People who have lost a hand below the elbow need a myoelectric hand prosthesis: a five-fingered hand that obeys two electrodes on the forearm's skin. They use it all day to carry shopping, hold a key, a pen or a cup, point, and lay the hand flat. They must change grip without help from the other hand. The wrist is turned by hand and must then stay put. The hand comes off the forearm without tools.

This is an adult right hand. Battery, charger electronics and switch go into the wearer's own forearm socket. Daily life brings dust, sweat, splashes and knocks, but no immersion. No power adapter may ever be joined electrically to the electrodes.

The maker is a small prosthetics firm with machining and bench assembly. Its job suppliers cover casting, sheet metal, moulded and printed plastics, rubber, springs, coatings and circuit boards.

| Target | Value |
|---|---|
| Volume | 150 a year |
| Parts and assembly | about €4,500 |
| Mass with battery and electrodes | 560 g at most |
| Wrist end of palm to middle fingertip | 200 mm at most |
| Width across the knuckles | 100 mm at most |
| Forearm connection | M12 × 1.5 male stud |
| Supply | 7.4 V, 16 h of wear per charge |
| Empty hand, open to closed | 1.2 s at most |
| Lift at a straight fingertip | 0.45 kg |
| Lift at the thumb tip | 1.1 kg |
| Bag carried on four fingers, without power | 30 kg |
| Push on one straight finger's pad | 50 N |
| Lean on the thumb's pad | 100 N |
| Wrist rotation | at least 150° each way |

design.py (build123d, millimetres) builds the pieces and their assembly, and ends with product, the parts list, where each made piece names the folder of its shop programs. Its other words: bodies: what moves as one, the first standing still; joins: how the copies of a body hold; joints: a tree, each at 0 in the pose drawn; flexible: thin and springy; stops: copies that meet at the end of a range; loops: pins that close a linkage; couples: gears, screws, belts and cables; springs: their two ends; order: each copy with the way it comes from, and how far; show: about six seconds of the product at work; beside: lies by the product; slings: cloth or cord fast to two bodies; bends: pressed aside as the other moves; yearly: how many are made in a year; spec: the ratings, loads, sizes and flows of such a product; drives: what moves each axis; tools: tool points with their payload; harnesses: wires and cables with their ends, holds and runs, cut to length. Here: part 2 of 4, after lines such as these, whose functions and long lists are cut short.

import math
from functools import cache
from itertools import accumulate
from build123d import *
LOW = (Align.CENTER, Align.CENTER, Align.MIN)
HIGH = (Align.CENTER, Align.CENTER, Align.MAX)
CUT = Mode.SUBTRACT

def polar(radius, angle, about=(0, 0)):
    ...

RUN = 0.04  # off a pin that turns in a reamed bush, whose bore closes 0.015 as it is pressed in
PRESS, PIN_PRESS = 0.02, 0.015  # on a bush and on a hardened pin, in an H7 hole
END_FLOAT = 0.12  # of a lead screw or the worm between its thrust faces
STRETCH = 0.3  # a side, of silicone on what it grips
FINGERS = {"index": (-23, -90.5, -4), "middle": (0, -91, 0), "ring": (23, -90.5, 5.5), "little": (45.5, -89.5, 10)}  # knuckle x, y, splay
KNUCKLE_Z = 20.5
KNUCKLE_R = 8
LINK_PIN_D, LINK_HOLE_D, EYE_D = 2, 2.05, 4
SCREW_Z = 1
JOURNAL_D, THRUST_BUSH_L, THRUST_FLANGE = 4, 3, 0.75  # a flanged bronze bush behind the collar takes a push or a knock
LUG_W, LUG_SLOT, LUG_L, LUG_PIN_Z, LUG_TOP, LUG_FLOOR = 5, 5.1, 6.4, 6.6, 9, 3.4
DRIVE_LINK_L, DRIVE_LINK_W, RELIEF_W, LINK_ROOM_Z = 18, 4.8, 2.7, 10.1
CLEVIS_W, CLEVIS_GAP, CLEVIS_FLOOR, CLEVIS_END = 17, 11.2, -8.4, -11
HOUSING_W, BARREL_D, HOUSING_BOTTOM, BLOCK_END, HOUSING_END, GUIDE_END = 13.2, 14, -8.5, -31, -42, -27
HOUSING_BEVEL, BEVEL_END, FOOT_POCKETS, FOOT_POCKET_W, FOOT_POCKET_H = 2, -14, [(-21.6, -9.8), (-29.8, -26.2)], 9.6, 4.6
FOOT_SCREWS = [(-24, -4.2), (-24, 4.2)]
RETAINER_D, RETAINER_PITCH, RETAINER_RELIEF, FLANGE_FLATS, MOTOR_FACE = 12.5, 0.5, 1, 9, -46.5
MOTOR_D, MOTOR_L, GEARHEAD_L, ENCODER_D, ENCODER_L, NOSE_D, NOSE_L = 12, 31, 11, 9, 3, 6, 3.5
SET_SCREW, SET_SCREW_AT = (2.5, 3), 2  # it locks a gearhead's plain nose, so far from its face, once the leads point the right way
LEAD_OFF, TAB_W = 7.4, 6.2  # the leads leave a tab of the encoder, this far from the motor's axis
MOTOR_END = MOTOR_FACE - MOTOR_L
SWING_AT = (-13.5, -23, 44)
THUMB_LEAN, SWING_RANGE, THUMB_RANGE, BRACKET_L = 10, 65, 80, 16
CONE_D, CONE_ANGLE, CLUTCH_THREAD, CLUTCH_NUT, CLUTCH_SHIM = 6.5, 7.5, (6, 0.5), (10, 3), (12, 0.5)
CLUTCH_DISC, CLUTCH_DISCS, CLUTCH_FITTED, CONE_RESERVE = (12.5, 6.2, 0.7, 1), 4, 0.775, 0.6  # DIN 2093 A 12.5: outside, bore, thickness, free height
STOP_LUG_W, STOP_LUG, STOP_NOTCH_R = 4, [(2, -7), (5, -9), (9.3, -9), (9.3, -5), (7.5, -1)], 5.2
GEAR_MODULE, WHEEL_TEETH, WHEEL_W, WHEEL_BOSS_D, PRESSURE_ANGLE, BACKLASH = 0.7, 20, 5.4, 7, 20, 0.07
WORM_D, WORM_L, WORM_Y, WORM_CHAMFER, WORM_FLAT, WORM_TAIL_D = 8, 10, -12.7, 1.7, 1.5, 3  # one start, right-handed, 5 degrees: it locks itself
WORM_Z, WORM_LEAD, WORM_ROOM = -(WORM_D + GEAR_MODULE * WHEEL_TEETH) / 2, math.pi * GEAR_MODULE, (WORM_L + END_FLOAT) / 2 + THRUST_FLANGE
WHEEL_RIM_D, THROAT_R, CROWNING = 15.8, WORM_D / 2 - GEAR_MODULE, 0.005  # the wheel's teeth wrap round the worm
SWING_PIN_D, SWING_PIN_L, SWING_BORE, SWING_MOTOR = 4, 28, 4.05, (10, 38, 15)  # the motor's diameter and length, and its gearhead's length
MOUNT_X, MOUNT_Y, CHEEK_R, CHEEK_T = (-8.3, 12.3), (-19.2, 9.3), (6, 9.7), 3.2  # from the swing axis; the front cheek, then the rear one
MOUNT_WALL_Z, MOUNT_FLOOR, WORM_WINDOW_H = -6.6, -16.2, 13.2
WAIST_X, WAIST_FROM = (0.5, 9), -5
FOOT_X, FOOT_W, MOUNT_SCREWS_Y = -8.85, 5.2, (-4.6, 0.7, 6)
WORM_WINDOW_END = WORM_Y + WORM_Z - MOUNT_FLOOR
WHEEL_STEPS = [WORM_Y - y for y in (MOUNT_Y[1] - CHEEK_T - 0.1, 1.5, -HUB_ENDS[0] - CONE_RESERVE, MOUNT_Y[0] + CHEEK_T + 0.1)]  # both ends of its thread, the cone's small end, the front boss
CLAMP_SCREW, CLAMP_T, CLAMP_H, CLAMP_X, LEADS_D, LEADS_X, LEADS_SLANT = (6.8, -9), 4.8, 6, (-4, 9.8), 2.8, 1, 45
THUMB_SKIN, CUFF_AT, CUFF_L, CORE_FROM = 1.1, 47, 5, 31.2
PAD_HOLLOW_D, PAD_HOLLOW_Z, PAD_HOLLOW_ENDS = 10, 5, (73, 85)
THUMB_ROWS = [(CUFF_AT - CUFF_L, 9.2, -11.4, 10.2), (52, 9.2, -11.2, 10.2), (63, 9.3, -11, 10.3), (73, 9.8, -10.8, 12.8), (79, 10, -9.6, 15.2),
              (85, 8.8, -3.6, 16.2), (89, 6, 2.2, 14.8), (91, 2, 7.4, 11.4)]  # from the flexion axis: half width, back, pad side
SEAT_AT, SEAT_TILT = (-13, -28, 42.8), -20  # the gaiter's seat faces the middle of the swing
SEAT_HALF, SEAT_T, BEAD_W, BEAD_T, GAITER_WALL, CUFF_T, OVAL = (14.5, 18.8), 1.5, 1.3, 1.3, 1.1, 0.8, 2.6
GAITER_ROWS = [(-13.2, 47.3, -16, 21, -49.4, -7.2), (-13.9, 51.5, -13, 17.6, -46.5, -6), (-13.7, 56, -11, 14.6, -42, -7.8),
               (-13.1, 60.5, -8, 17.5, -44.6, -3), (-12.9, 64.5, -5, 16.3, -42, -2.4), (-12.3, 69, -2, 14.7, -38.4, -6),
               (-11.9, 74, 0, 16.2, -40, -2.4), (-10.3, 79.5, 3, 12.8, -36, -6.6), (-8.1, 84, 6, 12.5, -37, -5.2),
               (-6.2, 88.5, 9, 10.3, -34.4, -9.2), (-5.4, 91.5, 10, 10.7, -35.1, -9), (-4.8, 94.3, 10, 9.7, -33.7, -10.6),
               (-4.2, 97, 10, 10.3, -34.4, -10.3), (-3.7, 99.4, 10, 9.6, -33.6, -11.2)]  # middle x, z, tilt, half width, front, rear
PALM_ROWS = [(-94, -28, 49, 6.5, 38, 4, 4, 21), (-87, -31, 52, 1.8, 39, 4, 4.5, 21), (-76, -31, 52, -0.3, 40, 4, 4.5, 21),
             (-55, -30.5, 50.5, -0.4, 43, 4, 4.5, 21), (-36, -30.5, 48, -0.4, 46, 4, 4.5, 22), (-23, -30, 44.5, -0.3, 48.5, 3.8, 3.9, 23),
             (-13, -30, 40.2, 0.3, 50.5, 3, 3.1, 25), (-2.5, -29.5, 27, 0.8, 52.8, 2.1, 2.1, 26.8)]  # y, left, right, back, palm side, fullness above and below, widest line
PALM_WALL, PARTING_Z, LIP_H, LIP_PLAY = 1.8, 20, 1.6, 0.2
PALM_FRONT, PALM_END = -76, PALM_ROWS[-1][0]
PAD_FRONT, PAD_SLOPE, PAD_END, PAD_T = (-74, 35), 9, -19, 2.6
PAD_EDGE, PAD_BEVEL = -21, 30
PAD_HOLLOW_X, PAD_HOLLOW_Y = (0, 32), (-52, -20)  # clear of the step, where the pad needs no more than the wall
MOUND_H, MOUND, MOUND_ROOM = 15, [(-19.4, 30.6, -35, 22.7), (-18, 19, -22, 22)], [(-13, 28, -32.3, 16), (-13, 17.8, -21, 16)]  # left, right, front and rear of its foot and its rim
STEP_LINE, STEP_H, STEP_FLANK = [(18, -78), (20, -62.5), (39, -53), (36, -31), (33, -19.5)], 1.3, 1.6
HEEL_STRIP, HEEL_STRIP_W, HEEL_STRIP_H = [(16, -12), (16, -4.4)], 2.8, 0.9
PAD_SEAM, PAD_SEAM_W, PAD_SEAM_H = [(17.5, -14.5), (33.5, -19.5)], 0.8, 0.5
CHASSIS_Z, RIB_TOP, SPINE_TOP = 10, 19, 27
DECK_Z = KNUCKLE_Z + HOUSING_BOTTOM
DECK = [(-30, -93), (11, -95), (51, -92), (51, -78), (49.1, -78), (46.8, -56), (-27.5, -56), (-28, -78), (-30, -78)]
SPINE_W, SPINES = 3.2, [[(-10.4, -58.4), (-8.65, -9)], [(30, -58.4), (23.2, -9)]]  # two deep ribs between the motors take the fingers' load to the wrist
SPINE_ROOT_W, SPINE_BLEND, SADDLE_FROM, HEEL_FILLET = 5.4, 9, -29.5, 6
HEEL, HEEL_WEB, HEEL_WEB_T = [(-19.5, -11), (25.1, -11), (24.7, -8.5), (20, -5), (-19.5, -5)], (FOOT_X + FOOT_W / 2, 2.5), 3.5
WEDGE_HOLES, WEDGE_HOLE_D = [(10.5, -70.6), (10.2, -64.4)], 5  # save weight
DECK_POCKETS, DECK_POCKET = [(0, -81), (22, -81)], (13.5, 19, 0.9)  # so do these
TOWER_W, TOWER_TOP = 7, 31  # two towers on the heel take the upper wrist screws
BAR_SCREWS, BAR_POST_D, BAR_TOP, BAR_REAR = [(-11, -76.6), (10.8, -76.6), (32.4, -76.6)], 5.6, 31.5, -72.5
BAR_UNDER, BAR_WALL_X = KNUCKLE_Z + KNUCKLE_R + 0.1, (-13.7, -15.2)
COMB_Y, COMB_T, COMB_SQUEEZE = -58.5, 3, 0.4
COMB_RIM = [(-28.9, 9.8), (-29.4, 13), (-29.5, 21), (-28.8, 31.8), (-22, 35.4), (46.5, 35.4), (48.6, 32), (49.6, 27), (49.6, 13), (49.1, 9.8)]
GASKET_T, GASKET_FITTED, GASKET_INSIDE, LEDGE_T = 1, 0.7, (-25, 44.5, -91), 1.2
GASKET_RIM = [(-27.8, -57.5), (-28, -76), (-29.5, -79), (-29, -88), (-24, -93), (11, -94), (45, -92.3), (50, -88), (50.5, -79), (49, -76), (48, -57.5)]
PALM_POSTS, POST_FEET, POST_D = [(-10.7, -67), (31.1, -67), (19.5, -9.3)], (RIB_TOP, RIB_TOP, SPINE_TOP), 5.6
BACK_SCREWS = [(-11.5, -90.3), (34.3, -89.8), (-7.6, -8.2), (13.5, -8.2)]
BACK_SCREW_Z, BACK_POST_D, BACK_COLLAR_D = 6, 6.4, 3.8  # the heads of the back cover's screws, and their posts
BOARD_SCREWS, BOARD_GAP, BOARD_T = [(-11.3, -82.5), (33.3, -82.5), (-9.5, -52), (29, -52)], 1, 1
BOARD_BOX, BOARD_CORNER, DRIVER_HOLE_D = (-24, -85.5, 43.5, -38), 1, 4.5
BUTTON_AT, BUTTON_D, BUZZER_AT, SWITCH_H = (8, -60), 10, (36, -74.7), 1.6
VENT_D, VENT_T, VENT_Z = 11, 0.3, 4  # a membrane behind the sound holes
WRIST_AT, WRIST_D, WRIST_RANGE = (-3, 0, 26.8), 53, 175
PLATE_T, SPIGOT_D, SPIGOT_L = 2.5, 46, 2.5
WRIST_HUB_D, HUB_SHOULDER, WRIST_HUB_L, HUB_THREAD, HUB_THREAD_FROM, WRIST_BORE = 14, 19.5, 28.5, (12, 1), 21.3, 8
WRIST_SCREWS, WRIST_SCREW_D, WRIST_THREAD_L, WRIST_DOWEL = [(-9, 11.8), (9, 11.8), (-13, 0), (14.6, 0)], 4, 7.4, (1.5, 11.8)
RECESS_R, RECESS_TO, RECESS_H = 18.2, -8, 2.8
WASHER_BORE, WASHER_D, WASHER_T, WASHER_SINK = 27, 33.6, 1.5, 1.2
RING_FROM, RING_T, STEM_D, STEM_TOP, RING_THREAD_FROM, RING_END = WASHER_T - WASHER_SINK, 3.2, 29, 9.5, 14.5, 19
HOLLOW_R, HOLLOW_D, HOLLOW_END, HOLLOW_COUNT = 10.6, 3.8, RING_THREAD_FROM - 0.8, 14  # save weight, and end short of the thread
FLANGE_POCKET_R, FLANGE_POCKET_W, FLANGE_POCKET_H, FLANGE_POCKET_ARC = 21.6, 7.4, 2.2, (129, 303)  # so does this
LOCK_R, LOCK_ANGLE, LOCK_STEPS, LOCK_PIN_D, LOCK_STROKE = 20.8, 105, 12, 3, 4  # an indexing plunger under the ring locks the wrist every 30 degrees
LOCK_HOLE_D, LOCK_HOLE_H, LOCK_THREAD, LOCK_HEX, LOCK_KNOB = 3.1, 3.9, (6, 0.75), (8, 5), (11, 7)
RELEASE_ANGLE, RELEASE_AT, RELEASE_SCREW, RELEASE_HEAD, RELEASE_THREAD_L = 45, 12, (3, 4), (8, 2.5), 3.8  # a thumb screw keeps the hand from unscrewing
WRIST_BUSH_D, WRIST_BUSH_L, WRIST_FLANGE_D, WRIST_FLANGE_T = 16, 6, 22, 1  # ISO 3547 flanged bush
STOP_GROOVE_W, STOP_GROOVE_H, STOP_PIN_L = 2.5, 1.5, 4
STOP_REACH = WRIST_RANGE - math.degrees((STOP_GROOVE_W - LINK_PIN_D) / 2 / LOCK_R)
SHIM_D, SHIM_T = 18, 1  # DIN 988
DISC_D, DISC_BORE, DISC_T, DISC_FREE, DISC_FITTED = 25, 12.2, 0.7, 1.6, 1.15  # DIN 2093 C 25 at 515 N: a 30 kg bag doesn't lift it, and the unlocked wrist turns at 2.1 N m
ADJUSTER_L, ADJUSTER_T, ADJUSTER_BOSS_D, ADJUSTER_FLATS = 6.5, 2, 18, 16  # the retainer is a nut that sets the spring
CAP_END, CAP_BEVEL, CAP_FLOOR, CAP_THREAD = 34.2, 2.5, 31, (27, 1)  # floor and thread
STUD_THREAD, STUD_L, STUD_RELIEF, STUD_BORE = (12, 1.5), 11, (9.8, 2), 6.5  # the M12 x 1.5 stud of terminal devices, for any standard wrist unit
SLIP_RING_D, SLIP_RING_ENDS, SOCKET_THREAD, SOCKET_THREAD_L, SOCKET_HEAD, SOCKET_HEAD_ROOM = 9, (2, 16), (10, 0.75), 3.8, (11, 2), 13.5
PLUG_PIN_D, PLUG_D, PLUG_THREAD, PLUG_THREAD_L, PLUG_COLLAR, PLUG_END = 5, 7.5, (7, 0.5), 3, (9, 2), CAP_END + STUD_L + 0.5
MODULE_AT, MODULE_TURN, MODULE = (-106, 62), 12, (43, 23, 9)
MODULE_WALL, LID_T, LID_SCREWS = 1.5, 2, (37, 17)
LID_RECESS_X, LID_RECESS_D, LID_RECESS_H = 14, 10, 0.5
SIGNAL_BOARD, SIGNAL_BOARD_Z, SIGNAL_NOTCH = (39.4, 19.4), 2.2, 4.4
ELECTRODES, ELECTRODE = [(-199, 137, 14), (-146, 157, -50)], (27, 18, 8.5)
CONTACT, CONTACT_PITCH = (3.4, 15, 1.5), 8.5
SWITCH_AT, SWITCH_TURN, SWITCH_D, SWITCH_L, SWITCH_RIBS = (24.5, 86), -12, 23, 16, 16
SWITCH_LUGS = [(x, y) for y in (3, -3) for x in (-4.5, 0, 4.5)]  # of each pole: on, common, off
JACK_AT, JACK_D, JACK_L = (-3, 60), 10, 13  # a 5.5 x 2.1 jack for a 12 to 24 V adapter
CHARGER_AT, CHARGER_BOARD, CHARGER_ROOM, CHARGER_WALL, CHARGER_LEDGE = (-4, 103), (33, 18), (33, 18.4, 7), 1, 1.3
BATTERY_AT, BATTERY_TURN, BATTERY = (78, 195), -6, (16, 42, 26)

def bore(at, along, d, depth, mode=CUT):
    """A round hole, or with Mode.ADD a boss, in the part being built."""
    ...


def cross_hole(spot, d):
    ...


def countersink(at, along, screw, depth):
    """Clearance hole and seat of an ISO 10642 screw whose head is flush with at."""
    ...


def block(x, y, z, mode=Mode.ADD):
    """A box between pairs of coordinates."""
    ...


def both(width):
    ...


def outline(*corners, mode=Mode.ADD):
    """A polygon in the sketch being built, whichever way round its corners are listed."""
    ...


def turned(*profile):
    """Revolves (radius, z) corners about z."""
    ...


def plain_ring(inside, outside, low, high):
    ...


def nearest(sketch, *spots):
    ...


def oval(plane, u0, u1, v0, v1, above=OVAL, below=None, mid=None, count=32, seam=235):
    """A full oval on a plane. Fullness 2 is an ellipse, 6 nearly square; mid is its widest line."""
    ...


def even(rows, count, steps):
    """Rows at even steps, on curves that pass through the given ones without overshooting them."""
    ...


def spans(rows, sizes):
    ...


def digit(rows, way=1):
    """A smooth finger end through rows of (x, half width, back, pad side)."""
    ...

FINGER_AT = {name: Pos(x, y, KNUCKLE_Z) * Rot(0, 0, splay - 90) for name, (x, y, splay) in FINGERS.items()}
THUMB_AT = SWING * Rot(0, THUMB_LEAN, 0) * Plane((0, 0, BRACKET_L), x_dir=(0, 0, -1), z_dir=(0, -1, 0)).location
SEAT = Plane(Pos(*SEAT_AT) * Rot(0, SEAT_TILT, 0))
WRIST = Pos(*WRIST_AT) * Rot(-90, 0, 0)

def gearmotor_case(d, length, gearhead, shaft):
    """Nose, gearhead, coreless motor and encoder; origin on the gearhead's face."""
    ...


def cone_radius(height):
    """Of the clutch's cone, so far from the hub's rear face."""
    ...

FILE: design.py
def tooth_gap(z):
    """The room between two teeth of the worm wheel, about +x and z from its middle: what the worm's thread sweeps there as the two roll."""
    pitch, slope, screw = GEAR_MODULE * WHEEL_TEETH / 2, math.tan(math.radians(PRESSURE_ANGLE)), GEAR_MODULE / 2
    tip, clear = (math.sqrt((WORM_D / 2 + k * GEAR_MODULE) ** 2 - z ** 2) for k in (1, 1.25))

    def touch(y, side):
        """Where the worm's flank, y from its axis, meets the wheel."""
        r, depth = math.hypot(y, z), y - WORM_D / 2
        along = side * (WORM_LEAD / 4 + BACKLASH / 2 + CROWNING * (2 * z / WHEEL_W) ** 2 - (r - WORM_D / 2) * slope) + screw * math.atan2(z, y)
        aside = depth / (side * slope * y / r + screw * z / r ** 2)
        return polar(math.hypot(pitch - depth, aside), math.degrees(math.atan2(aside, pitch - depth) + (along - aside) / pitch))

    low, high = ([touch(tip + (THROAT_R - 0.1 - tip) * k / 5, side) for k in range(6)] for side in (-1, 1))
    with BuildSketch(mode=Mode.PRIVATE) as gap:
        with BuildLine():
            Polyline(high[0], (-WORM_Z - clear, high[0][1]), (-WORM_Z - clear, low[0][1]), low[0])
            Spline(*low)
            Line(low[-1], high[-1])
            Spline(*high[::-1])
        make_face()
    return gap.sketch


def make_worm_wheel():
    """Throated: two teeth at a time bear on the worm across the whole face. Its sleeve is the clutch's cone. Origin in the middle of the teeth, z toward the fingers."""
    rim, boss, stud, half = WHEEL_RIM_D / 2, WHEEL_BOSS_D / 2, CLUTCH_THREAD[0] / 2, WHEEL_W / 2
    rear, _, shoulder, front = WHEEL_STEPS
    with BuildPart() as gap:
        for k in range(-3, 4):
            z = k * (half + 0.05) / 3
            with BuildSketch(Plane.XY.offset(z)):
                add(tooth_gap(z), rotation=180 / WHEEL_TEETH)
        loft()
    with BuildPart() as p:
        add(turned((0, rear), (stud - 0.3, rear), (stud, rear + 0.3), (stud, shoulder), (cone_radius(CONE_RESERVE), shoulder), (cone_radius(CONE_RESERVE - half - shoulder), -half),
                   (rim, -half), (rim, half), (boss, half), (boss, front), (0, front)))
        Torus(-WORM_Z, THROAT_R, mode=CUT)
        with PolarLocations(0, WHEEL_TEETH):
            add(gap.part, mode=CUT)
        Hole(SWING_BORE / 2)
    return p.part


def disc_spring(outside, inside, thickness, free):
    return turned((inside / 2, 0), (outside / 2, free - thickness), (outside / 2, free), (inside / 2, thickness))


def make_clutch_spring():
    return disc_spring(*CLUTCH_DISC)


def make_clutch_shim():
    return plain_ring(CLUTCH_THREAD[0] + 0.1, CLUTCH_SHIM[0], 0, CLUTCH_SHIM[1])


def make_worm():
    """Origin in its middle; the D-shaped hole carries the torque."""
    root, tip = WORM_D / 2 - 1.25 * GEAR_MODULE, WORM_D / 2 + GEAR_MODULE
    flank = [(r, WORM_LEAD / 4 + (r - WORM_D / 2) * math.tan(math.radians(PRESSURE_ANGLE))) for r in (root, tip + 0.2)]
    with BuildPart() as groove:
        with BuildLine():
            Helix(WORM_LEAD, WORM_LEAD, WORM_D / 2)
        with BuildSketch(Plane.XZ):
            outline(*flank, *[(r, -z) for r, z in flank[::-1]])
        sweep(is_frenet=True)
    with BuildPart() as p:
        Cylinder(tip, WORM_L, rotation=(0, 0, 90))
        chamfer(p.edges().filter_by(GeomType.CIRCLE), WORM_CHAMFER)
        for turn in range(-3, 3):
            with Locations((0, 0, turn * WORM_LEAD)):
                add(groove.part, mode=CUT)
        with BuildSketch():
            Circle(JOURNAL_D / 2)
            with Locations((0, -WORM_FLAT)):
                Rectangle(JOURNAL_D, 1, align=(Align.CENTER, Align.MAX), mode=CUT)
        extrude(amount=WORM_L, both=True, mode=CUT)
    return p.part


def make_thumb_mount():
    """The swing's gear case, origin on the swing axis. Its foot stands on a rib of the chassis, between two motors."""
    (left, right), (front, rear), (small, large), foot, middle = MOUNT_X, MOUNT_Y, CHEEK_R, SPINE_TOP - SWING_AT[2], FOOT_X - SWING_AT[0]
    ends = 90 - THUMB_LEAN, 90 - THUMB_LEAN + SWING_RANGE
    with BuildPart() as p:
        with BuildSketch(Plane.XZ.offset(-WAIST_FROM)):
            outline((left, MOUNT_FLOOR), (right, MOUNT_FLOOR), (right, MOUNT_WALL_Z), (WAIST_X[1], MOUNT_WALL_Z), polar(small, 22), polar(small, 165), (left, WORM_Z + NOSE_D / 2))
            Circle(small)
        extrude(amount=WAIST_FROM - front)
        with BuildSketch(Plane.XZ.offset(-rear)):
            Circle(large)
            outline(polar(large, 185), (-large - 1, 0), (-large, large), (large / 2, large), (WAIST_X[1], 0), (WAIST_X[1], -large), mode=Mode.INTERSECT)
            outline((WAIST_X[0], MOUNT_FLOOR), (WAIST_X[1], MOUNT_FLOOR), (WAIST_X[1], 0), polar(large, 185))
        extrude(amount=rear - WAIST_FROM)
        block([middle + side for side in both(FOOT_W)], (WORM_WINDOW_END, rear), (foot, MOUNT_FLOOR))
        block(both(30), (front + CHEEK_T, rear - CHEEK_T), (MOUNT_WALL_Z, 10), CUT)
        with BuildSketch():  # the waist saves weight
            with Locations((WAIST_X[0], WAIST_FROM)):
                RectangleRounded(20, rear - CHEEK_T - WAIST_FROM, 2.2, align=(Align.MAX, Align.MIN))
        extrude(amount=foot, mode=CUT)
        with BuildSketch(Plane.XZ.offset(-front)):  # the worm's window
            with Locations((0, WORM_Z)):
                RectangleRounded(2 * WORM_ROOM, WORM_WINDOW_H, 1.6)
        extrude(amount=front - WORM_WINDOW_END, mode=CUT)
        with BuildSketch(Plane.XZ.offset(-rear)) as notch:  # its ends stop the swing
            walls = [[polar(r, angle, polar(STOP_LUG_W / 2 + 0.1, angle + side)) for r in (0, 2 * large)] for angle, side in zip(ends, (-90, 90))]
            outline(*walls[0], *walls[1][::-1])
            Circle(STOP_NOTCH_R, mode=CUT)
            fillet(nearest(notch, *[polar(STOP_NOTCH_R, angle) for angle in ends]), 1.3)
        extrude(amount=CHEEK_T, mode=CUT)
        cross_hole((0, 0), SWING_PIN_D)
        bore((left, WORM_Y, WORM_Z), (1, 0, 0), NOSE_D, right - left)
        bore((right - SET_SCREW_AT, front, WORM_Z), (0, 1, 0), SET_SCREW[0], WORM_Y - front)
        for d, depth in ((2, 3.9), (1.6, 4.6)):
            bore((CLAMP_SCREW[0], rear, CLAMP_SCREW[1]), (0, -1, 0), d, depth)
        for y in MOUNT_SCREWS_Y:
            bore((middle, y, foot), (0, 0, 1), 2.5, 5.8)
            bore((middle, y, foot), (0, 0, 1), 2.05, 6.5)
    return p.part


def make_lead_clamp():
    """Holds the thumb's leads on the back of the mount, close to the swing axis, and turns them over the chassis's rib."""
    (x, z), rear = CLAMP_SCREW, MOUNT_Y[1]
    with BuildPart() as p:
        with BuildSketch(Plane.XZ.offset(-rear)):
            with Locations((sum(CLAMP_X) / 2, z)):
                RectangleRounded(CLAMP_X[1] - CLAMP_X[0], CLAMP_H, 1.2)
        extrude(amount=-CLAMP_T)
        with BuildSketch(Plane(Pos(LEADS_X, rear, z) * Rot(0, -LEADS_SLANT, 0))):
            SlotOverall(2 * LEADS_D, LEADS_D + 0.2, rotation=90)
        extrude(amount=2 * CLAMP_H, both=True, mode=CUT)
        countersink((x, rear + CLAMP_T, z), (0, -1, 0), 2, CLAMP_T)
    return p.part


def make_swing_gearmotor():
    return gearmotor_case(*SWING_MOTOR, JOURNAL_D)


def make_swing_gearmotor_shaft():
    """It has a flat through the worm, and runs in a bush on either side of it."""
    r, tail, middle = (JOURNAL_D - RUN) / 2, (WORM_TAIL_D - RUN) / 2, MOUNT_X[1]
    step, end = middle + WORM_L / 2 - 0.3, middle + WORM_L / 2 + THRUST_BUSH_L
    with BuildPart() as p:
        add(turned((0, -2.95), (r, -2.95), (r, step), (tail, step), (tail, end - 0.3), (tail - 0.3, end), (0, end)))
        block(both(5), (0.01 - WORM_FLAT, -3), (middle - WORM_L / 2 - 0.3, end), CUT)
    return p.part


def thumb_rows(inset):
    last = THUMB_ROWS[-1][0]
    rows = []
    for t, half, z0, z1 in THUMB_ROWS:
        back = inset * max(1 - (last - t) / 12, 0)
        side = math.sqrt(inset ** 2 - back ** 2)
        rows.append((t - back, half - side, z0 + side, z1 - side))
    return rows


def thumb_skin():
    return digit(thumb_rows(0), -1)


def thumb_room():
    return digit(thumb_rows(THUMB_SKIN + STRETCH), -1)


def make_thumb_core():
    """A sleeve over the motor. Its tongue is screwed under the housing and clamps the leads in their groove."""
    rows = thumb_rows(THUMB_SKIN)
    with BuildPart() as p:
        add(digit([(CORE_FROM, *rows[0][1:]), *rows], -1))
        with BuildSketch(Plane.XY.offset(HOUSING_BOTTOM)) as tongue:
            outline((-36, -4), (-30, -6.7), (-21, -6.7), (-21, 6.7), (-30, 6.7), (-36, 4))
            fillet(nearest(tongue, (-21, -6.7), (-21, 6.7)), 2)
        extrude(amount=-2)
        bore((-CORE_FROM + 0.1, 0, SCREW_Z), (-1, 0, 0), BARREL_D, -MOTOR_FACE - CORE_FROM + 0.5)  # reamed to a push fit on barrel and retainer
        bore((MOTOR_FACE, 0, SCREW_Z), (-1, 0, 0), MOTOR_D + 1.8, MOTOR_L + 0.4)  # it bends under load without touching the motor
        bore((-PAD_HOLLOW_ENDS[0], 0, PAD_HOLLOW_Z), (-1, 0, 0), PAD_HOLLOW_D, PAD_HOLLOW_ENDS[1] - PAD_HOLLOW_ENDS[0])
        block((MOTOR_END + 0.6, -CORE_FROM + 0.1), both(TAB_W + 0.8), (SCREW_Z - LEAD_OFF - 1, 0), CUT)
        with BuildSketch(Plane.XZ):
            outline((MOTOR_END + ENCODER_L, 0), (MOTOR_END + ENCODER_L, SCREW_Z - LEAD_OFF - 1.4), (-55, HOUSING_BOTTOM), (-CORE_FROM + 0.1, HOUSING_BOTTOM), (-CORE_FROM + 0.1, 0))
        extrude(amount=2.2, both=True, mode=CUT)
        for x, y in FOOT_SCREWS:
            countersink((x, y, HOUSING_BOTTOM - 2), (0, 0, 1), 2, 2)
    return p.part


def make_thumb_tip():
    with BuildPart() as p:
        add(thumb_skin())
        add(thumb_room(), mode=CUT)
    return p.part


def seat_oval(height, more, more_along=None):
    wide, long = SEAT_HALF[0] + more, SEAT_HALF[1] + (more if more_along is None else more_along)
    return oval(SEAT.offset(height), -wide, wide, -long, long, count=20)


def seat_plug(low, high, more, more_along=None):
    return Solid.extrude(Face(seat_oval(low, more, more_along)), SEAT.z_dir * (high - low))


def gaiter_loft(rows, wall=0):
    """A loft through rows, or one that lies so far inside it, measured square to the folds."""
    rows, sections = even(rows, 64, [math.dist(a[:2], b[:2]) for a, b in zip(rows, rows[1:])]), []
    planes = [Plane(Pos(x, 0, z) * Rot(0, tilt, 0)) for x, z, tilt, *_ in rows]
    rims = [[plane.from_local_coords(spot) for spot in ((-half, 0), (half, 0), (0, y0), (0, y1))] for plane, (*_, half, y0, y1) in zip(planes, rows)]
    for k, (plane, (*_, half, y0, y1)) in enumerate(zip(planes, rows)):
        steps = [b - a for a, b in zip(rims[max(k - 1, 0)], rims[min(k + 1, len(rows) - 1)])]
        sides = [side + (-1) ** i * wall * min(step.length / step.dot(plane.z_dir), 1.6) for i, (side, step) in enumerate(zip((-half, half, y0, y1), steps))]
        sections.append(oval(plane, *sides, count=20))
    return Solid.make_loft(sections)


def seat_row(height, more):
    middle = SEAT.offset(height).origin
    return middle.X, middle.Z, SEAT_TILT, SEAT_HALF[0] + more, middle.Y - SEAT_HALF[1] - more, middle.Y + SEAT_HALF[1] + more


def cuff_row(t, inset):
    middle, (_, half, back, pad) = (THUMB_AT * Pos(-t, 0, 0)).position, THUMB_ROWS[0]
    return middle.X, middle.Z, THUMB_LEAN, half - inset, SWING_AT[1] - pad + inset, SWING_AT[1] - back - inset


@cache
def gaiter_skin():
    """Cuff, folds, neck and bead, as one solid. The cuff laps the thumb tip, and the folds have the length for the thumb's whole travel."""
    with BuildPart() as p:
        add(gaiter_loft([seat_row(0, 1.6), *GAITER_ROWS, cuff_row(CUFF_AT - CUFF_L, -CUFF_T), cuff_row(CUFF_AT, -CUFF_T)]))
        add(seat_plug(-SEAT_T, 0, 0))
        add(seat_plug(-SEAT_T - BEAD_T, -SEAT_T, BEAD_W))
    return p.part


@cache
def gaiter_room():
    return gaiter_loft([seat_row(-5, 0), seat_row(1, 0), *GAITER_ROWS, cuff_row(CUFF_AT - CUFF_L, 0.1 - GAITER_WALL), cuff_row(CUFF_AT + 4, 0.1 - GAITER_WALL)], GAITER_WALL)


def make_gaiter():
    with BuildPart() as p:
        add(gaiter_skin())
        add(gaiter_room(), mode=CUT)
    return p.part


# ================================================================ Palm
def spot_of(place, x, y=0, z=0):
    return tuple((place * Pos(x, y, z)).position)


def way_of(place, x, y=0, z=0):
    return tuple(Vector(spot_of(place, x, y, z)) - place.position)


@cache
def palm_body(inset=0):
    """The palm's skin, or a body so far inside it."""
    rows = even(PALM_ROWS, 24, spans(PALM_ROWS, 4))
    sections = []
    for k, (y, *sides, above, below, mid) in enumerate(rows):
        a, b = rows[max(k - 1, 0)], rows[min(k + 1, len(rows) - 1)]
        sides = [side + (-1) ** i * inset * min(math.hypot(1, (b[i + 1] - a[i + 1]) / (b[0] - a[0])), 1.4) for i, side in enumerate(sides)]
        sections.append(oval(Plane.XZ.offset(-y), *sides, above, below, mid, seam=90))
    return Solid.make_loft(sections)


def pad_z(y):
    return PAD_FRONT[1] + (y - PAD_FRONT[0]) * math.tan(math.radians(PAD_SLOPE))


def above_pad(drop):
    """All that lies above the flat pad, its bevel on the thumb side and the heel, lowered by drop."""
    pad = Plane(Pos(0, *PAD_FRONT) * Rot(PAD_SLOPE + 90, 0, 0))
    with BuildPart() as p:
        with BuildSketch(Plane.YZ):
            outline((-100, pad_z(-100) - drop), (PAD_END, pad_z(PAD_END) - drop), (0, 55 - drop), (0, 70), (-100, 70))
        extrude(amount=70, both=True)
        with BuildSketch(pad.offset(10)):
            edge = (PAD_EDGE, -0.75 * drop)
            outline(edge, (PAD_EDGE, 5), (-45, 5), polar(25, 180 + PAD_BEVEL, edge))
        extrude(amount=-56)
    return p.part


def palm_room():
    with BuildPart() as p:
        add(palm_body(PALM_WALL))
        block(both(140), (PALM_ROWS[0][0] + PALM_WALL, PALM_END - SPIGOT_L + 0.2), (PALM_WALL - 0.2, 70), Mode.INTERSECT)
    return p.part


def lip(inset, top):
    with BuildPart() as p:
        add(palm_body(inset))
        block(both(140), (PALM_FRONT - 1, PALM_END - 4 - (top < PARTING_Z + LIP_H + 0.1) * LIP_PLAY), (PARTING_Z - 1, top), Mode.INTERSECT)
    return p.part


def mound(top, foot, rim):
    """The swelling round the gaiter, or the hollow under it."""
    return Solid.make_loft([oval(SEAT.offset(-MOUND_H), *foot, 2.2, count=20), oval(SEAT.offset(top), *rim, count=20)], ruled=True)


def skin_strip(start, end, width, lift):
    """The palm's body under a strip of its skin, lifted."""
    with BuildPart() as p:
        with BuildSketch(Plane.XY.offset(PARTING_Z)):
            SlotCenterPoint((Vector(start) + Vector(end)) / 2, end, width)
        extrude(amount=40)
        add(palm_body(), mode=Mode.INTERSECT)
        add(above_pad(0), mode=CUT)
    return Pos(0, 0, lift) * p.part

def make_palm_cover():
    with BuildPart() as seam:  # where the pad meets the heel
        add(skin_strip(*PAD_SEAM, PAD_SEAM_W, PAD_SEAM_H))
        add(skin_strip(*PAD_SEAM, 2 * PAD_SEAM_W, -PAD_SEAM_H), mode=CUT)
    pad = Plane(Pos(0, *PAD_FRONT) * Rot(PAD_SLOPE, 0, 0))
    with BuildPart() as ceiling:
        add(above_pad(PAD_T))
        with Locations(pad):
            block(PAD_HOLLOW_X, [y - PAD_FRONT[0] for y in PAD_HOLLOW_Y], (-2 * PAD_T, -PALM_WALL), CUT)
    with BuildPart() as room:
        add(palm_room())
        add(ceiling.part, mode=CUT)
        add(seat_plug(-SEAT_T, 30, 7.5, 4.8), mode=CUT)  # leaves a lip all round for the gaiter's bead
        add(seat_plug(-12, -SEAT_T, BEAD_W + 0.4))
        add(mound(-PALM_WALL, *MOUND_ROOM))
    line = [(x, (y - PAD_FRONT[0]) / math.cos(math.radians(PAD_SLOPE))) for x, y in STEP_LINE]
    with BuildPart() as p:
        add(palm_body())
        block(both(140), (PALM_FRONT, 0), (PARTING_Z, 70), Mode.INTERSECT)
        add(above_pad(0), mode=CUT)
        for height, flank in ((-STEP_H, STEP_FLANK), (STEP_H, -STEP_FLANK)):  # the step on the little finger's side
            with BuildSketch(pad.offset(height)):
                outline(*[(x + flank, y - flank / 2) for x, y in line], (60, line[-1][1] - flank / 2), (60, line[0][1] - flank / 2))
        loft(ruled=True, mode=CUT)
        with BuildSketch(Plane.YZ):  # front bevel
            outline(polar(4, 225, PAD_FRONT), polar(2, 45, PAD_FRONT), (PALM_FRONT - 2, 40))
        extrude(amount=70, both=True, mode=CUT)
        add(mound(0, *MOUND))
        add(skin_strip(*HEEL_STRIP, HEEL_STRIP_W, HEEL_STRIP_H))
        add(seam.part, mode=CUT)
        add(seat_plug(0, 30, 6, 2.8), mode=CUT)
        add(room.part, mode=CUT)
        add(seat_plug(-3, 1, 0.1), mode=CUT)
        add(lip((PALM_WALL - LIP_PLAY) / 2, PARTING_Z + LIP_H + LIP_PLAY), mode=CUT)
        bore(WRIST_AT, (0, -1, 0), SPIGOT_D + 0.4, PLATE_T + SPIGOT_L + 0.2)
        block((WRIST_AT[0] - SPIGOT_D / 2 - 0.2, WRIST_AT[0] + SPIGOT_D / 2 + 0.2), (0, -PLATE_T - SPIGOT_L - 0.2), (0, WRIST_AT[2]), CUT)
        with BuildPart(mode=Mode.PRIVATE) as posts:  # with M2 heat-set inserts
            for (x, y), foot in zip(PALM_POSTS, POST_FEET):
                bore((x, y, foot), (0, 0, 1), POST_D, 30, Mode.ADD)
                bore((x, y, foot), (0, 0, 1), 3, 5.5)
            add(palm_body(PALM_WALL / 4), mode=Mode.INTERSECT)
            add(above_pad(PAD_T - 0.7), mode=CUT)
        add(posts.part)
    return p.part


def make_back_cover():
    """Its front ends at the gasket's ledge, under the deck."""
    with BuildPart() as p:
        add(palm_body())
        block(both(140), (-100, 0), (0, PARTING_Z), Mode.INTERSECT)
        add(lip((PALM_WALL + LIP_PLAY) / 2, PARTING_Z + LIP_H))
        add(palm_room(), mode=CUT)
        ledge = CHASSIS_Z - GASKET_FITTED
        block(both(140), (-100, PALM_FRONT), (ledge, 30), CUT)
        with BuildPart(mode=Mode.PRIVATE) as posts:
            with BuildSketch(Plane.XY.offset(ledge)):  # the gasket's ledge
                add(under_deck([(-40, GASKET_RIM[0][1]), (-40, -100), (60, -100), (60, GASKET_RIM[0][1])]))
            extrude(amount=-LEDGE_T)
            for (x, y), top in zip(BACK_SCREWS, (ledge, ledge, CHASSIS_Z, CHASSIS_Z)):
                bore((x, y, 0), (0, 0, 1), BACK_POST_D, top, Mode.ADD)
                bore((x, y, 0), (0, 0, 1), BACK_COLLAR_D, CHASSIS_Z, Mode.ADD)
            bore((*BUZZER_AT, 0), (0, 0, 1), VENT_D + 1, VENT_Z, Mode.ADD)  # a flat for the membrane
            add(palm_body(PALM_WALL / 4), mode=Mode.INTERSECT)
        add(posts.part)
        bore(WRIST_AT, (0, -1, 0), SPIGOT_D + 0.4, PLATE_T + SPIGOT_L - 0.2)
        for x, y in BACK_SCREWS:
            countersink((x, y, BACK_SCREW_Z), (0, 0, 1), 2, 5)
            bore((x, y, BACK_SCREW_Z), (0, 0, -1), 4.6, 8)
        bore((*BUTTON_AT, 0), (0, 0, 1), BUTTON_D, 3)
        with Locations((*BUZZER_AT, 0)):  # sound holes
            Cylinder(0.9, VENT_Z, align=LOW, mode=CUT)
            with PolarLocations(2.9, 6):
                Cylinder(0.9, VENT_Z, align=LOW, mode=CUT)
    return p.part


def make_vent_membrane():
    return plain_ring(0, VENT_D, 0, VENT_T)


def make_button():
    """A silicone key: its rim grips the hole in the back cover, and its stem stands on a thin web over the board's switch."""
    r, inside, stem = BUTTON_D / 2 + STRETCH, PALM_WALL - 0.2, CHASSIS_Z - BOARD_GAP - BOARD_T - SWITCH_H - 0.35
    return turned((0, 0.2), (r - 0.4, 0.2), (r, 0.6), (r, inside), (r + 1.2, inside), (r + 1.2, inside + 1), (r - 1.2, inside + 1), (r - 1.3, 1.2), (1.7, 1.2), (1.4, stem), (0, stem))


def wedge(first, second, front=-14.5, rear=BLOCK_END, play=0.05):
    """The room between two neighbouring drive housings."""
    side = HOUSING_W / 2 + play
    return [spot_of(FINGER_AT[name], x, y)[:2] for name, x, y in ((first, front, side), (second, front, -side), (second, rear, -side), (first, rear, side))]


def on_spine(spine, y):
    (x0, y0), (x1, y1) = spine
    return x0 + (x1 - x0) * (y - y0) / (y1 - y0), y


def make_chassis():
    """Wedges on its deck set the housings' splay; from two of them the spines run back to the heel."""
    names, heel, towers = list(FINGERS), (HEEL[0][1], HEEL[-1][1]), [WRIST_AT[0] + x for x, _ in WRIST_SCREWS[2:]]
    with BuildSketch() as spines:
        for start, end in SPINES:
            outline(*[(x + side * SPINE_W / 2, y) for (x, y), side in ((start, -1), (start, 1), (end, 1), (end, -1))])
        left, right = (FOOT_X + side for side in both(FOOT_W))
        outline((left, heel[0]), (left, SADDLE_FROM), on_spine(SPINES[0], SADDLE_FROM - SPINE_BLEND), (right, SADDLE_FROM), (right, heel[0]))
        outline(*HEEL)
        with Locations((sum(HEEL_WEB) / 2, heel[1] - HEEL_WEB_T)):  # a way for the leads
            RectangleRounded(HEEL_WEB[1] - HEEL_WEB[0], 8, 3.2, align=(Align.CENTER, Align.MAX), mode=CUT)
        fillet(nearest(spines, *[(x, heel[0]) for x in (FOOT_X - FOOT_W / 2, SPINES[1][1][0] - SPINE_W / 2)]), HEEL_FILLET)
    with BuildSketch() as ribs:
        add(spines.sketch)
        for first, second in zip(names, names[1:]):
            outline(*wedge(first, second))
        with Locations(*BAR_SCREWS):
            Circle(BAR_POST_D / 2)
        for spine, pair, (x, y) in zip(SPINES, (names[:2], names[2:]), BOARD_SCREWS[2:]):
            outline(*wedge(*pair)[2:], (x - SPINE_ROOT_W / 2, y), on_spine(spine, y + SPINE_BLEND), (x + SPINE_ROOT_W / 2, y))
    with BuildPart() as p:
        with BuildSketch(Plane.XY.offset(CHASSIS_Z)) as deck:
            outline(*DECK)
            add(ribs.sketch)
            fillet(nearest(deck, *DECK[:3], *[(x + side, DECK[5][1]) for (x, _), _ in SPINES for side in both(SPINE_ROOT_W)]), 3.2)
        extrude(amount=DECK_Z - CHASSIS_Z)
        for plan, top in ((ribs, RIB_TOP), (spines, SPINE_TOP)):
            with BuildSketch(Plane.XY.offset(CHASSIS_Z)):
                add(plan.sketch)
            extrude(amount=top - CHASSIS_Z)
        block((HEEL_WEB[0], towers[1] - TOWER_W / 2), (heel[0] - 2, 0), (RIB_TOP, SPINE_TOP), CUT)
        for x in towers:
            block([x + side for side in both(TOWER_W)], heel, (RIB_TOP, TOWER_TOP))
        bore(spot_of(WRIST, 0, 0, -PLATE_T - SPIGOT_L), (0, -1, 0), SOCKET_HEAD_ROOM, SOCKET_HEAD[1] + 0.3)
        with BuildSketch(Plane.XY.offset(CHASSIS_Z)):
            with Locations(*DECK_POCKETS):
                RectangleRounded(*DECK_POCKET[:2], 3.2)
        extrude(amount=DECK_POCKET[2], mode=CUT)
        for x, y in BOARD_SCREWS:
            bore((x, y, CHASSIS_Z), (0, 0, -1), 4.4, BOARD_GAP, Mode.ADD)
        for x, y in BOARD_SCREWS + BACK_SCREWS:
            bore((x, y, 0), (0, 0, 1), 2, CHASSIS_Z + 5.5)
            bore((x, y, 0), (0, 0, 1), 1.6, CHASSIS_Z + 6.5)
        for x, y in BAR_SCREWS:
            bore((x, y, 0), (0, 0, 1), 3, 30)
        for x, y in WEDGE_HOLES:
            bore((x, y, DECK_Z), (0, 0, 1), WEDGE_HOLE_D, RIB_TOP - DECK_Z)
        for x, y in PALM_POSTS:
            bore((x, y, CHASSIS_Z), (0, 0, 1), 2.2, 20)
        for x, y in PALM_POSTS[:2]:
            bore((x, y, CHASSIS_Z), (0, 0, 1), 4.2, 2.2)
        for y in MOUNT_SCREWS_Y:
            bore((FOOT_X, SWING_AT[1] + y, CHASSIS_Z), (0, 0, 1), 2.6, SPINE_TOP - CHASSIS_Z)
        for at in FINGER_AT.values():
            for x, y in FOOT_SCREWS:
                countersink(spot_of(at, x, y, CHASSIS_Z - KNUCKLE_Z), (0, 0, 1), 2, DECK_Z - CHASSIS_Z)
        for x, y in WRIST_SCREWS:
            for d, depth in ((WRIST_SCREW_D, WRIST_THREAD_L), (3.3, WRIST_THREAD_L + 1.1)):
                bore(spot_of(WRIST, x, y, -PLATE_T - SPIGOT_L), (0, -1, 0), d, depth)
        bore(spot_of(WRIST, *WRIST_DOWEL, -PLATE_T - SPIGOT_L), (0, -1, 0), 2, 7)
    return p.part


def make_knuckle_bar():
    """Keeps the fronts of the drive housings from lifting; walls on its legs close the palm between them."""
    edge = CLEVIS_FLOOR - 0.3
    front = [spot_of(FINGER_AT[name], edge, y)[:2] for name, y in (("index", -8.6), ("index", 9), ("middle", -9), ("middle", 9), ("ring", -9), ("ring", 9), ("little", -6), ("little", 8))]
    left, right, joint = front[0][0], front[-1][0], PALM_FRONT - 0.2
    with BuildPart() as p:
        with BuildSketch(Plane.XY.offset(BAR_UNDER)) as plan:
            outline(*front, (right, joint), (46, joint), (42, BAR_REAR), (-17, BAR_REAR), (-21, joint), (left, joint))
            fillet(nearest(plan, front[0], front[-1]), 1.5)
            fillet(nearest(plan, (46, joint), (-21, joint)), 3.5)
        extrude(amount=BAR_TOP - BAR_UNDER)
        with BuildSketch(Plane.XY.offset(RIB_TOP)):
            for first, second in zip(FINGERS, list(FINGERS)[1:]):
                outline(*wedge(first, second, *BAR_WALL_X, 0.15))
        extrude(amount=BAR_UNDER - RIB_TOP)
        for x, y in BAR_SCREWS:
            bore((x, y, RIB_TOP), (0, 0, 1), BAR_POST_D, BAR_UNDER - RIB_TOP, Mode.ADD)
            countersink((x, y, BAR_TOP), (0, 0, -1), 3, 20)
        for at in FINGER_AT.values():  # room for each nut's lug and link
            with Locations(at):
                block((-25, 0), both(LUG_SLOT + 0.6), (KNUCKLE_R - 1, LUG_TOP + 0.3), CUT)
                block((-25, 0), both(2.5), (KNUCKLE_R - 1, LINK_ROOM_Z), CUT)
    return p.part


def make_sealing_comb():
    """Closed-cell foam, pushed over the housings' rear ends and against the spines; the covers squeeze its rim. Its y is the product's z."""
    top = KNUCKLE_Z + KNUCKLE_R - 2 * COMB_SQUEEZE
    flanks = [[spot_of(at, BLOCK_END + 0.5, side * (HOUSING_W / 2 - COMB_SQUEEZE))[0] for side in (-1, 1)] for at in FINGER_AT.values()]
    with BuildPart() as p:
        with BuildSketch():
            outline(*COMB_RIM)
            for left, right in flanks:
                outline((left, 0), (right, 0), (right, top - HOUSING_BEVEL), (right - HOUSING_BEVEL, top), (left + HOUSING_BEVEL, top), (left, top - HOUSING_BEVEL), mode=CUT)
            left, right = flanks[0][0], flanks[-1][1]
            outline((left, 0), (right, 0), (right, RIB_TOP - 2 * COMB_SQUEEZE), (left, RIB_TOP - 2 * COMB_SQUEEZE), mode=CUT)
        extrude(amount=COMB_T)
    return p.part


def under_deck(rim):
    """A band under the deck's sides and front, outside the board."""
    left, right, front = GASKET_INSIDE
    with BuildSketch(mode=Mode.PRIVATE) as band:
        outline(*rim)
        outline((left, 0), (left, front + 4), (left + 4, front), (right - 4, front), (right, front + 4), (right, 0), mode=CUT)
    return band.sketch


def make_deck_gasket():
    """Self-adhesive closed-cell foam on the back cover's ledge, at its free thickness."""
    with BuildPart() as p:
        with BuildSketch():
            add(under_deck(GASKET_RIM))
            with Locations(*BACK_SCREWS[:2]):  # round the two collars that set its squeeze
                Circle(BACK_POST_D / 2 + 0.2)
                Circle(BACK_COLLAR_D / 2 + 0.1, mode=CUT)
        extrude(amount=GASKET_T)
    return p.part


def make_main_board():
    """It hangs parts down, so its x runs against the product's."""
    x0, y0, x1, y1 = BOARD_BOX
    with BuildPart() as p:
        with BuildSketch():
            with Locations((-(x0 + x1) / 2, (y0 + y1) / 2)):
                RectangleRounded(x1 - x0, y1 - y0, BOARD_CORNER)
            with Locations(*[(-x, y) for x, y in BOARD_SCREWS]):
                Circle(1.1, mode=CUT)
            with Locations(*[(-x, y) for x, y in PALM_POSTS[:2]]):
                Circle(DRIVER_HOLE_D / 2, mode=CUT)
        extrude(amount=BOARD_T)
    return p.part


# ================================================================ Wrist
def hub_profile():
    """The plate's hub from its end: the retainer's thread, and the journal that runs in the ring's two bushes."""
    r, journal = HUB_THREAD[0] / 2, (WRIST_HUB_D - RUN) / 2
    return [(r - 0.6, WRIST_HUB_L), (r, WRIST_HUB_L - 0.6), (r, HUB_SHOULDER), (journal - 0.3, HUB_SHOULDER), (journal, HUB_SHOULDER - 0.3), (journal, 0.4), (journal + 0.4, 0)]


def make_wrist_plate():
    back = -PLATE_T - SPIGOT_L
    with BuildPart() as p:
        add(turned((0, back), (SPIGOT_D / 2 - 0.4, back), (SPIGOT_D / 2, back + 0.4), (SPIGOT_D / 2, -PLATE_T), (WRIST_D / 2 - 0.5, -PLATE_T), (WRIST_D / 2 - 0.5, 0),
                   *hub_profile()[::-1], (0, WRIST_HUB_L)))
        bore((0, 0, back), (0, 0, 1), WRIST_BORE, WRIST_HUB_L - back)
        bore((0, 0, back), (0, 0, 1), SOCKET_THREAD[0] - SOCKET_THREAD[1], SLIP_RING_ENDS[1] + 0.5 - back)
        bore((0, 0, back), (0, 0, 1), SOCKET_THREAD[0], -back)
        with BuildSketch(Plane.XY.offset(back)) as recess:  # saves weight
            Circle(RECESS_R)
            with Locations((0, RECESS_TO)):
                Rectangle(SPIGOT_D, SPIGOT_D, align=(Align.CENTER, Align.MIN), mode=CUT)
            fillet(nearest(recess, (-RECESS_R, RECESS_TO), (RECESS_R, RECESS_TO)), 2.2)
        extrude(amount=RECESS_H, mode=CUT)
        for spot in WRIST_SCREWS:
            countersink((*spot, -0.2), (0, 0, -1), WRIST_SCREW_D, 6)
            bore((*spot, 0), (0, 0, -1), 9.1, 0.2)
        bore((*WRIST_DOWEL, 0), (0, 0, -1), LINK_HOLE_D, 6)
        with BuildSketch():  # the stop pin's groove
            for way in (-1, 1):
                with BuildLine(mode=Mode.PRIVATE):
                    path = CenterArc((0, 0), LOCK_R, 90, way * STOP_REACH)
                SlotArc(path, STOP_GROOVE_W)
        extrude(amount=-STOP_GROOVE_H, mode=CUT)
        with PolarLocations(LOCK_R, LOCK_STEPS, LOCK_ANGLE):
            Cylinder(LOCK_HOLE_D / 2, LOCK_HOLE_H, align=HIGH, mode=CUT)
    return p.part


def make_friction_washer():
    return plain_ring(WASHER_BORE, WASHER_D, 0, WASHER_T)


def ring_hollows():
    return [polar(HOLLOW_R, RELEASE_ANGLE + 360 * k / HOLLOW_COUNT) for k in range(1, HOLLOW_COUNT)]


def make_socket_ring():
    """Turns on the plate's hub in two bushes and carries the wrist's lock. Its stem is piloted and screwed in the cap."""
    top, seat, r = RING_FROM + RING_T, WRIST_BUSH_D / 2, CAP_THREAD[0] / 2
    with BuildPart() as p:
        add(turned((seat + 0.4, WASHER_T), (WASHER_D / 2 + 0.2, WASHER_T), (WASHER_D / 2 + 0.2, RING_FROM), (WRIST_D / 2, RING_FROM), (WRIST_D / 2, top - 0.6), (WRIST_D / 2 - 0.6, top),
                   (STEM_D / 2, top), (STEM_D / 2, STEM_TOP), (r, STEM_TOP), (r, RING_END - 0.4), (r - 0.4, RING_END), (seat, RING_END), (seat, WASHER_T + 0.4)))
        with BuildSketch(Plane.XY.offset(RING_FROM)):
            start, sweep_angle = FLANGE_POCKET_ARC
            for way in (-1, 1):
                with BuildLine(mode=Mode.PRIVATE):
                    path = CenterArc((0, 0), FLANGE_POCKET_R, start + sweep_angle / 2, way * sweep_angle / 2)
                SlotArc(path, FLANGE_POCKET_W)
        extrude(amount=FLANGE_POCKET_H, mode=CUT)
        for spot in ring_hollows():
            bore((*spot, 0), (0, 0, 1), HOLLOW_D, HOLLOW_END)
        bore((*polar(LOCK_R, LOCK_ANGLE), 0), (0, 0, 1), LOCK_THREAD[0], top)
        bore((0, LOCK_R, 0), (0, 0, 1), LINK_PIN_D, top)
        for d, depth in ((RELEASE_SCREW[0], RELEASE_THREAD_L), (2.5, RELEASE_THREAD_L + 0.8)):
            bore((*polar(r, RELEASE_ANGLE), RELEASE_AT), (*polar(-1, RELEASE_ANGLE), 0), d, depth)
    return p.part


def hexagon(flats, low, high):
    with BuildSketch(Plane.XY.offset(low), mode=Mode.PRIVATE) as plan:
        RegularPolygon(flats / 2, 6, major_radius=False)
    extrude(plan.sketch, amount=high - low)


def make_lock_body():
    """Origin on the ring's rear face."""
    with BuildPart() as p:
        hexagon(LOCK_HEX[0], 0, LOCK_HEX[1])
        Cylinder(LOCK_THREAD[0] / 2, RING_T - 0.1, align=HIGH)
        Hole((LOCK_PIN_D + RUN) / 2)
    return p.part


def make_lock_pin():
    """Its spring holds it in; pulled and turned by a quarter, it stays out."""
    r, knob, low, high, point = LOCK_PIN_D / 2, LOCK_KNOB[0] / 2, LOCK_HEX[1], LOCK_HEX[1] + LOCK_KNOB[1], 0.1 - RING_T - LOCK_STROKE
    return turned((0, point), (r - 0.2, point), (r, point + 0.2), (r, low), (knob - 1.5, low), (knob - 2, high - 3), (knob, high - 2), (knob, high - 0.6), (knob - 0.6, high), (0, high))


def make_release_screw():
    """Without its knurl."""
    (d, length), (head, height) = RELEASE_SCREW, RELEASE_HEAD
    return turned((0, -length), (0.38 * d, -length), (d / 2, 0.12 * d - length), (d / 2, 0), (head / 2, 0), (head / 2, height - 0.3), (head / 2 - 0.3, height), (0, height))


def make_wrist_bush():
    """Origin under its flange."""
    r, seat = WRIST_HUB_D / 2, (WRIST_BUSH_D + 3 * PRESS) / 2
    return turned((r, -WRIST_FLANGE_T), (WRIST_FLANGE_D / 2, -WRIST_FLANGE_T), (WRIST_FLANGE_D / 2, 0), (seat, 0), (seat, WRIST_BUSH_L - WRIST_FLANGE_T - 0.5),
                  (seat - 0.3, WRIST_BUSH_L - WRIST_FLANGE_T), (r, WRIST_BUSH_L - WRIST_FLANGE_T))


def make_wrist_shim():
    return plain_ring(HUB_THREAD[0] + 0.1, SHIM_D, 0, SHIM_T)


def make_disc_spring():
    return disc_spring(DISC_D, DISC_BORE, DISC_T, DISC_FREE)


def make_wrist_retainer():
    """An M12 x 1 nut on the hub: it sets the wrist's friction and takes up wear, and a set screw locks it."""
    with BuildPart() as p:
        Cylinder(DISC_D / 2, ADJUSTER_T, align=LOW)
        Cylinder(ADJUSTER_BOSS_D / 2, ADJUSTER_L, align=LOW)
        for side in (-1, 1):
            block((side * ADJUSTER_FLATS / 2, side * DISC_D), both(DISC_D), (ADJUSTER_T, ADJUSTER_L), CUT)
        Hole(HUB_THREAD[0] / 2)
        bore((0, 0, (ADJUSTER_T + ADJUSTER_L) / 2), (0, -1, 0), SET_SCREW[0], DISC_D)
    return p.part


def make_wrist_cap():
    """Its stud stays in the forearm's wrist unit, with the slip ring's plug."""
    (d, pitch), r, stud, neck, end = CAP_THREAD, STEM_D / 2, STUD_THREAD[0] / 2, STUD_RELIEF[0] / 2, CAP_END + STUD_L
    with BuildPart() as p:
        add(turned((0, STEM_TOP), (r, STEM_TOP), (r, CAP_END - CAP_BEVEL), (r - CAP_BEVEL, CAP_END), (neck, CAP_END), (neck, CAP_END + STUD_RELIEF[1]), (stud, CAP_END + STUD_RELIEF[1]),
                   (stud, end - 1), (stud - 1, end), (0, end)))
        for across_bore, low, high in ((d + RUN, STEM_TOP, RING_THREAD_FROM), (d, STEM_TOP, RING_END + pitch), (d + RUN, RING_END + pitch, CAP_FLOOR),
                                       (PLUG_THREAD[0], CAP_FLOOR, CAP_FLOOR + PLUG_THREAD_L + 0.8), (STUD_BORE, CAP_FLOOR, end)):
            bore((0, 0, low), (0, 0, 1), across_bore, high - low)
        bore((0, 0, RELEASE_AT), (*polar(1, RELEASE_ANGLE), 0), RELEASE_SCREW[0] + 0.1, STEM_D)
    return p.part


def make_slip_ring_socket():
    """Screwed into the plate from the palm, up to its head."""
    (low, high), back = SLIP_RING_ENDS, -PLATE_T - SPIGOT_L
    with BuildPart() as p:
        hexagon(SOCKET_HEAD[0], back - SOCKET_HEAD[1], back)
        add(turned((0, back), (SOCKET_THREAD[0] / 2, back), (SOCKET_THREAD[0] / 2, back + SOCKET_THREAD_L), (SLIP_RING_D / 2, back + SOCKET_THREAD_L), (SLIP_RING_D / 2, high), (0, high)))
        bore((0, 0, high), (0, 0, -1), PLUG_PIN_D + RUN, high - low - 2)
        bore((0, 0, low), (0, 0, -1), SLIP_RING_D - 2, 20)
    return p.part


def make_slip_ring_plug():
    """Screwed into the cap's floor from inside, so that a tug draws its collar home; its leads are potted in the tail."""
    low, high, pin, body, stud, tail = SLIP_RING_ENDS[0] + 2.5, SLIP_RING_ENDS[1] + END_FLOAT, PLUG_PIN_D / 2, PLUG_D / 2, PLUG_THREAD[0] / 2, STUD_BORE / 2 - 0.1
    with BuildPart() as p:
        add(turned((0, low), (pin - 0.5, low), (pin, low + 0.5), (pin, high), (body, high), (body, CAP_FLOOR), (stud, CAP_FLOOR), (stud, CAP_FLOOR + PLUG_THREAD_L),
                   (tail, CAP_FLOOR + PLUG_THREAD_L), (tail, PLUG_END), (0, PLUG_END)))
        hexagon(PLUG_COLLAR[0], CAP_FLOOR - PLUG_COLLAR[1], CAP_FLOOR)
    return p.part


# ================================================================ Signal module, electrodes, switch, charger and battery
def make_module_case():
    length, width, height = MODULE
    top = height - LID_T
    with BuildPart() as p:
        with BuildSketch():
            RectangleRounded(length, width, 2.5)
        extrude(amount=top)
        for floor, ledge in ((SIGNAL_BOARD_Z, 0), (MODULE_WALL - 0.2, 1.2)):
            with BuildSketch(Plane.XY.offset(floor)):
                Rectangle(length - 2 * (MODULE_WALL + ledge), width - 2 * (MODULE_WALL + ledge))
                with GridLocations(length, width, 2, 2):
                    RectangleRounded(11.8, 11.8, 2, mode=CUT)
            extrude(amount=height, mode=CUT)
        block((-length, length), both(8.6), (SIGNAL_BOARD_Z + BOARD_T - 0.3, height), CUT)  # windows for the plugs, sealed round them with RTV silicone
        with Locations((0, 0, top)):
            with GridLocations(*LID_SCREWS, 2, 2):
                Cylinder(1.5, 5.5, align=HIGH, mode=CUT)
    return p.part


def make_module_lid():
    """Two ribs under it hold the board on its ledge."""
    length, width, height = MODULE
    with BuildPart() as p:
        with BuildSketch():
            RectangleRounded(length, width, 2.5)
        extrude(amount=LID_T)
        chamfer(p.edges().group_by(Axis.Z)[-1], 0.3)
        bore((LID_RECESS_X, 0, LID_T), (0, 0, -1), LID_RECESS_D, LID_RECESS_H)
        for side in (-1, 1):
            block(both(24), (side * (width / 2 - MODULE_WALL - 0.2), side * (width / 2 - MODULE_WALL - 1.4)), (SIGNAL_BOARD_Z + BOARD_T - height + LID_T, 0))
        for place in GridLocations(*LID_SCREWS, 2, 2).local_locations:
            countersink((place.position.X, place.position.Y, LID_T), (0, 0, -1), 2, LID_T)
    return p.part


def make_signal_board():
    with BuildPart() as p:
        with BuildSketch():
            Rectangle(*SIGNAL_BOARD)
            with GridLocations(*SIGNAL_BOARD, 2, 2):
                RectangleRounded(2 * SIGNAL_NOTCH, 2 * SIGNAL_NOTCH, 2, mode=CUT)
        extrude(amount=BOARD_T)
    return p.part


def make_electrode():
    length, width, height = ELECTRODE
    with BuildPart() as p:
        with BuildSketch():
            RectangleRounded(length, width, 3)
        extrude(amount=height)
        fillet(p.edges().group_by(Axis.Z)[-1], 0.8)
        with Locations((0, 0, height - 0.5)):
            with GridLocations(CONTACT_PITCH, 0, 3, 1):
                Box(*CONTACT, align=LOW, mode=CUT)
    return p.part


def make_electrode_contact():
    with BuildPart() as p:
        Box(*CONTACT, align=LOW)
        fillet(p.edges().group_by(Axis.Z)[-1], 0.8)
    return p.part


def make_electrode_mount():
    """The elastic lug by which an electrode hangs in the socket."""
    with BuildPart() as p:
        block((-4, 0), both(5), (1.5, 5.5))
        with BuildSketch():
            with Locations((-8.5, 0)):
                RectangleRounded(10, 10, 2.5)
        extrude(amount=7)
    return p.part


def make_power_switch():
    r = SWITCH_D / 2
    with BuildPart() as p:
        add(turned((0, -1), (7, -0.6), (7.5, 0), (7.5, 2), (9.5, 2), (9.5, 3), (r, 3), (r, 10), (9.5, 10), (9.5, SWITCH_L - 1), (8.5, SWITCH_L), (0, SWITCH_L)))
        with Locations((0, 0, 3)):  # the grip of its nut
            with PolarLocations(r + 0.5, SWITCH_RIBS, 180 / SWITCH_RIBS):
                Cylinder(1.2, 7, align=LOW, mode=CUT)
        with Locations((0, 0, SWITCH_L)):
            with Locations(*SWITCH_LUGS):
                Box(0.6, 2.8, 4, align=LOW)
    return p.part


def make_switch_bezel():
    return turned((7.5, 0), (10, 0), (11, 1), (11, 2), (7.5, 2))


def make_charge_jack():
    return turned((0, -JACK_L), (3.25, -JACK_L), (3.25, -8), (4, -8), (4, 0), (JACK_D / 2, 0), (JACK_D / 2, 2), (2.8, 2), (2.8, -7), (1, -7), (1, 1), (0, 1))


def make_charger_case():
    """A sleeve; the board is bedded on its ledges, and its ends are sealed round the plugs, with RTV silicone."""
    length, width, height = CHARGER_ROOM
    with BuildPart() as p:
        with BuildSketch(Plane.YZ):
            with Locations((0, (height - CHARGER_LEDGE) / 2)):
                RectangleRounded(width + 2 * CHARGER_WALL, height + CHARGER_LEDGE + 2 * CHARGER_WALL, CHARGER_WALL)
                Rectangle(width - 2 * CHARGER_WALL, height + CHARGER_LEDGE, mode=CUT)
            Rectangle(width, height, align=(Align.CENTER, Align.MIN), mode=CUT)
        extrude(amount=length / 2, both=True)
    return p.part


def make_charger_board():
    with BuildPart() as p:
        with BuildSketch():
            RectangleRounded(*CHARGER_BOARD, BOARD_CORNER)
        extrude(amount=BOARD_T)
    return p.part


def make_battery():
    with BuildPart() as p:
        Box(*BATTERY, align=LOW)
        fillet(p.edges(), 4.5)
    return p.part
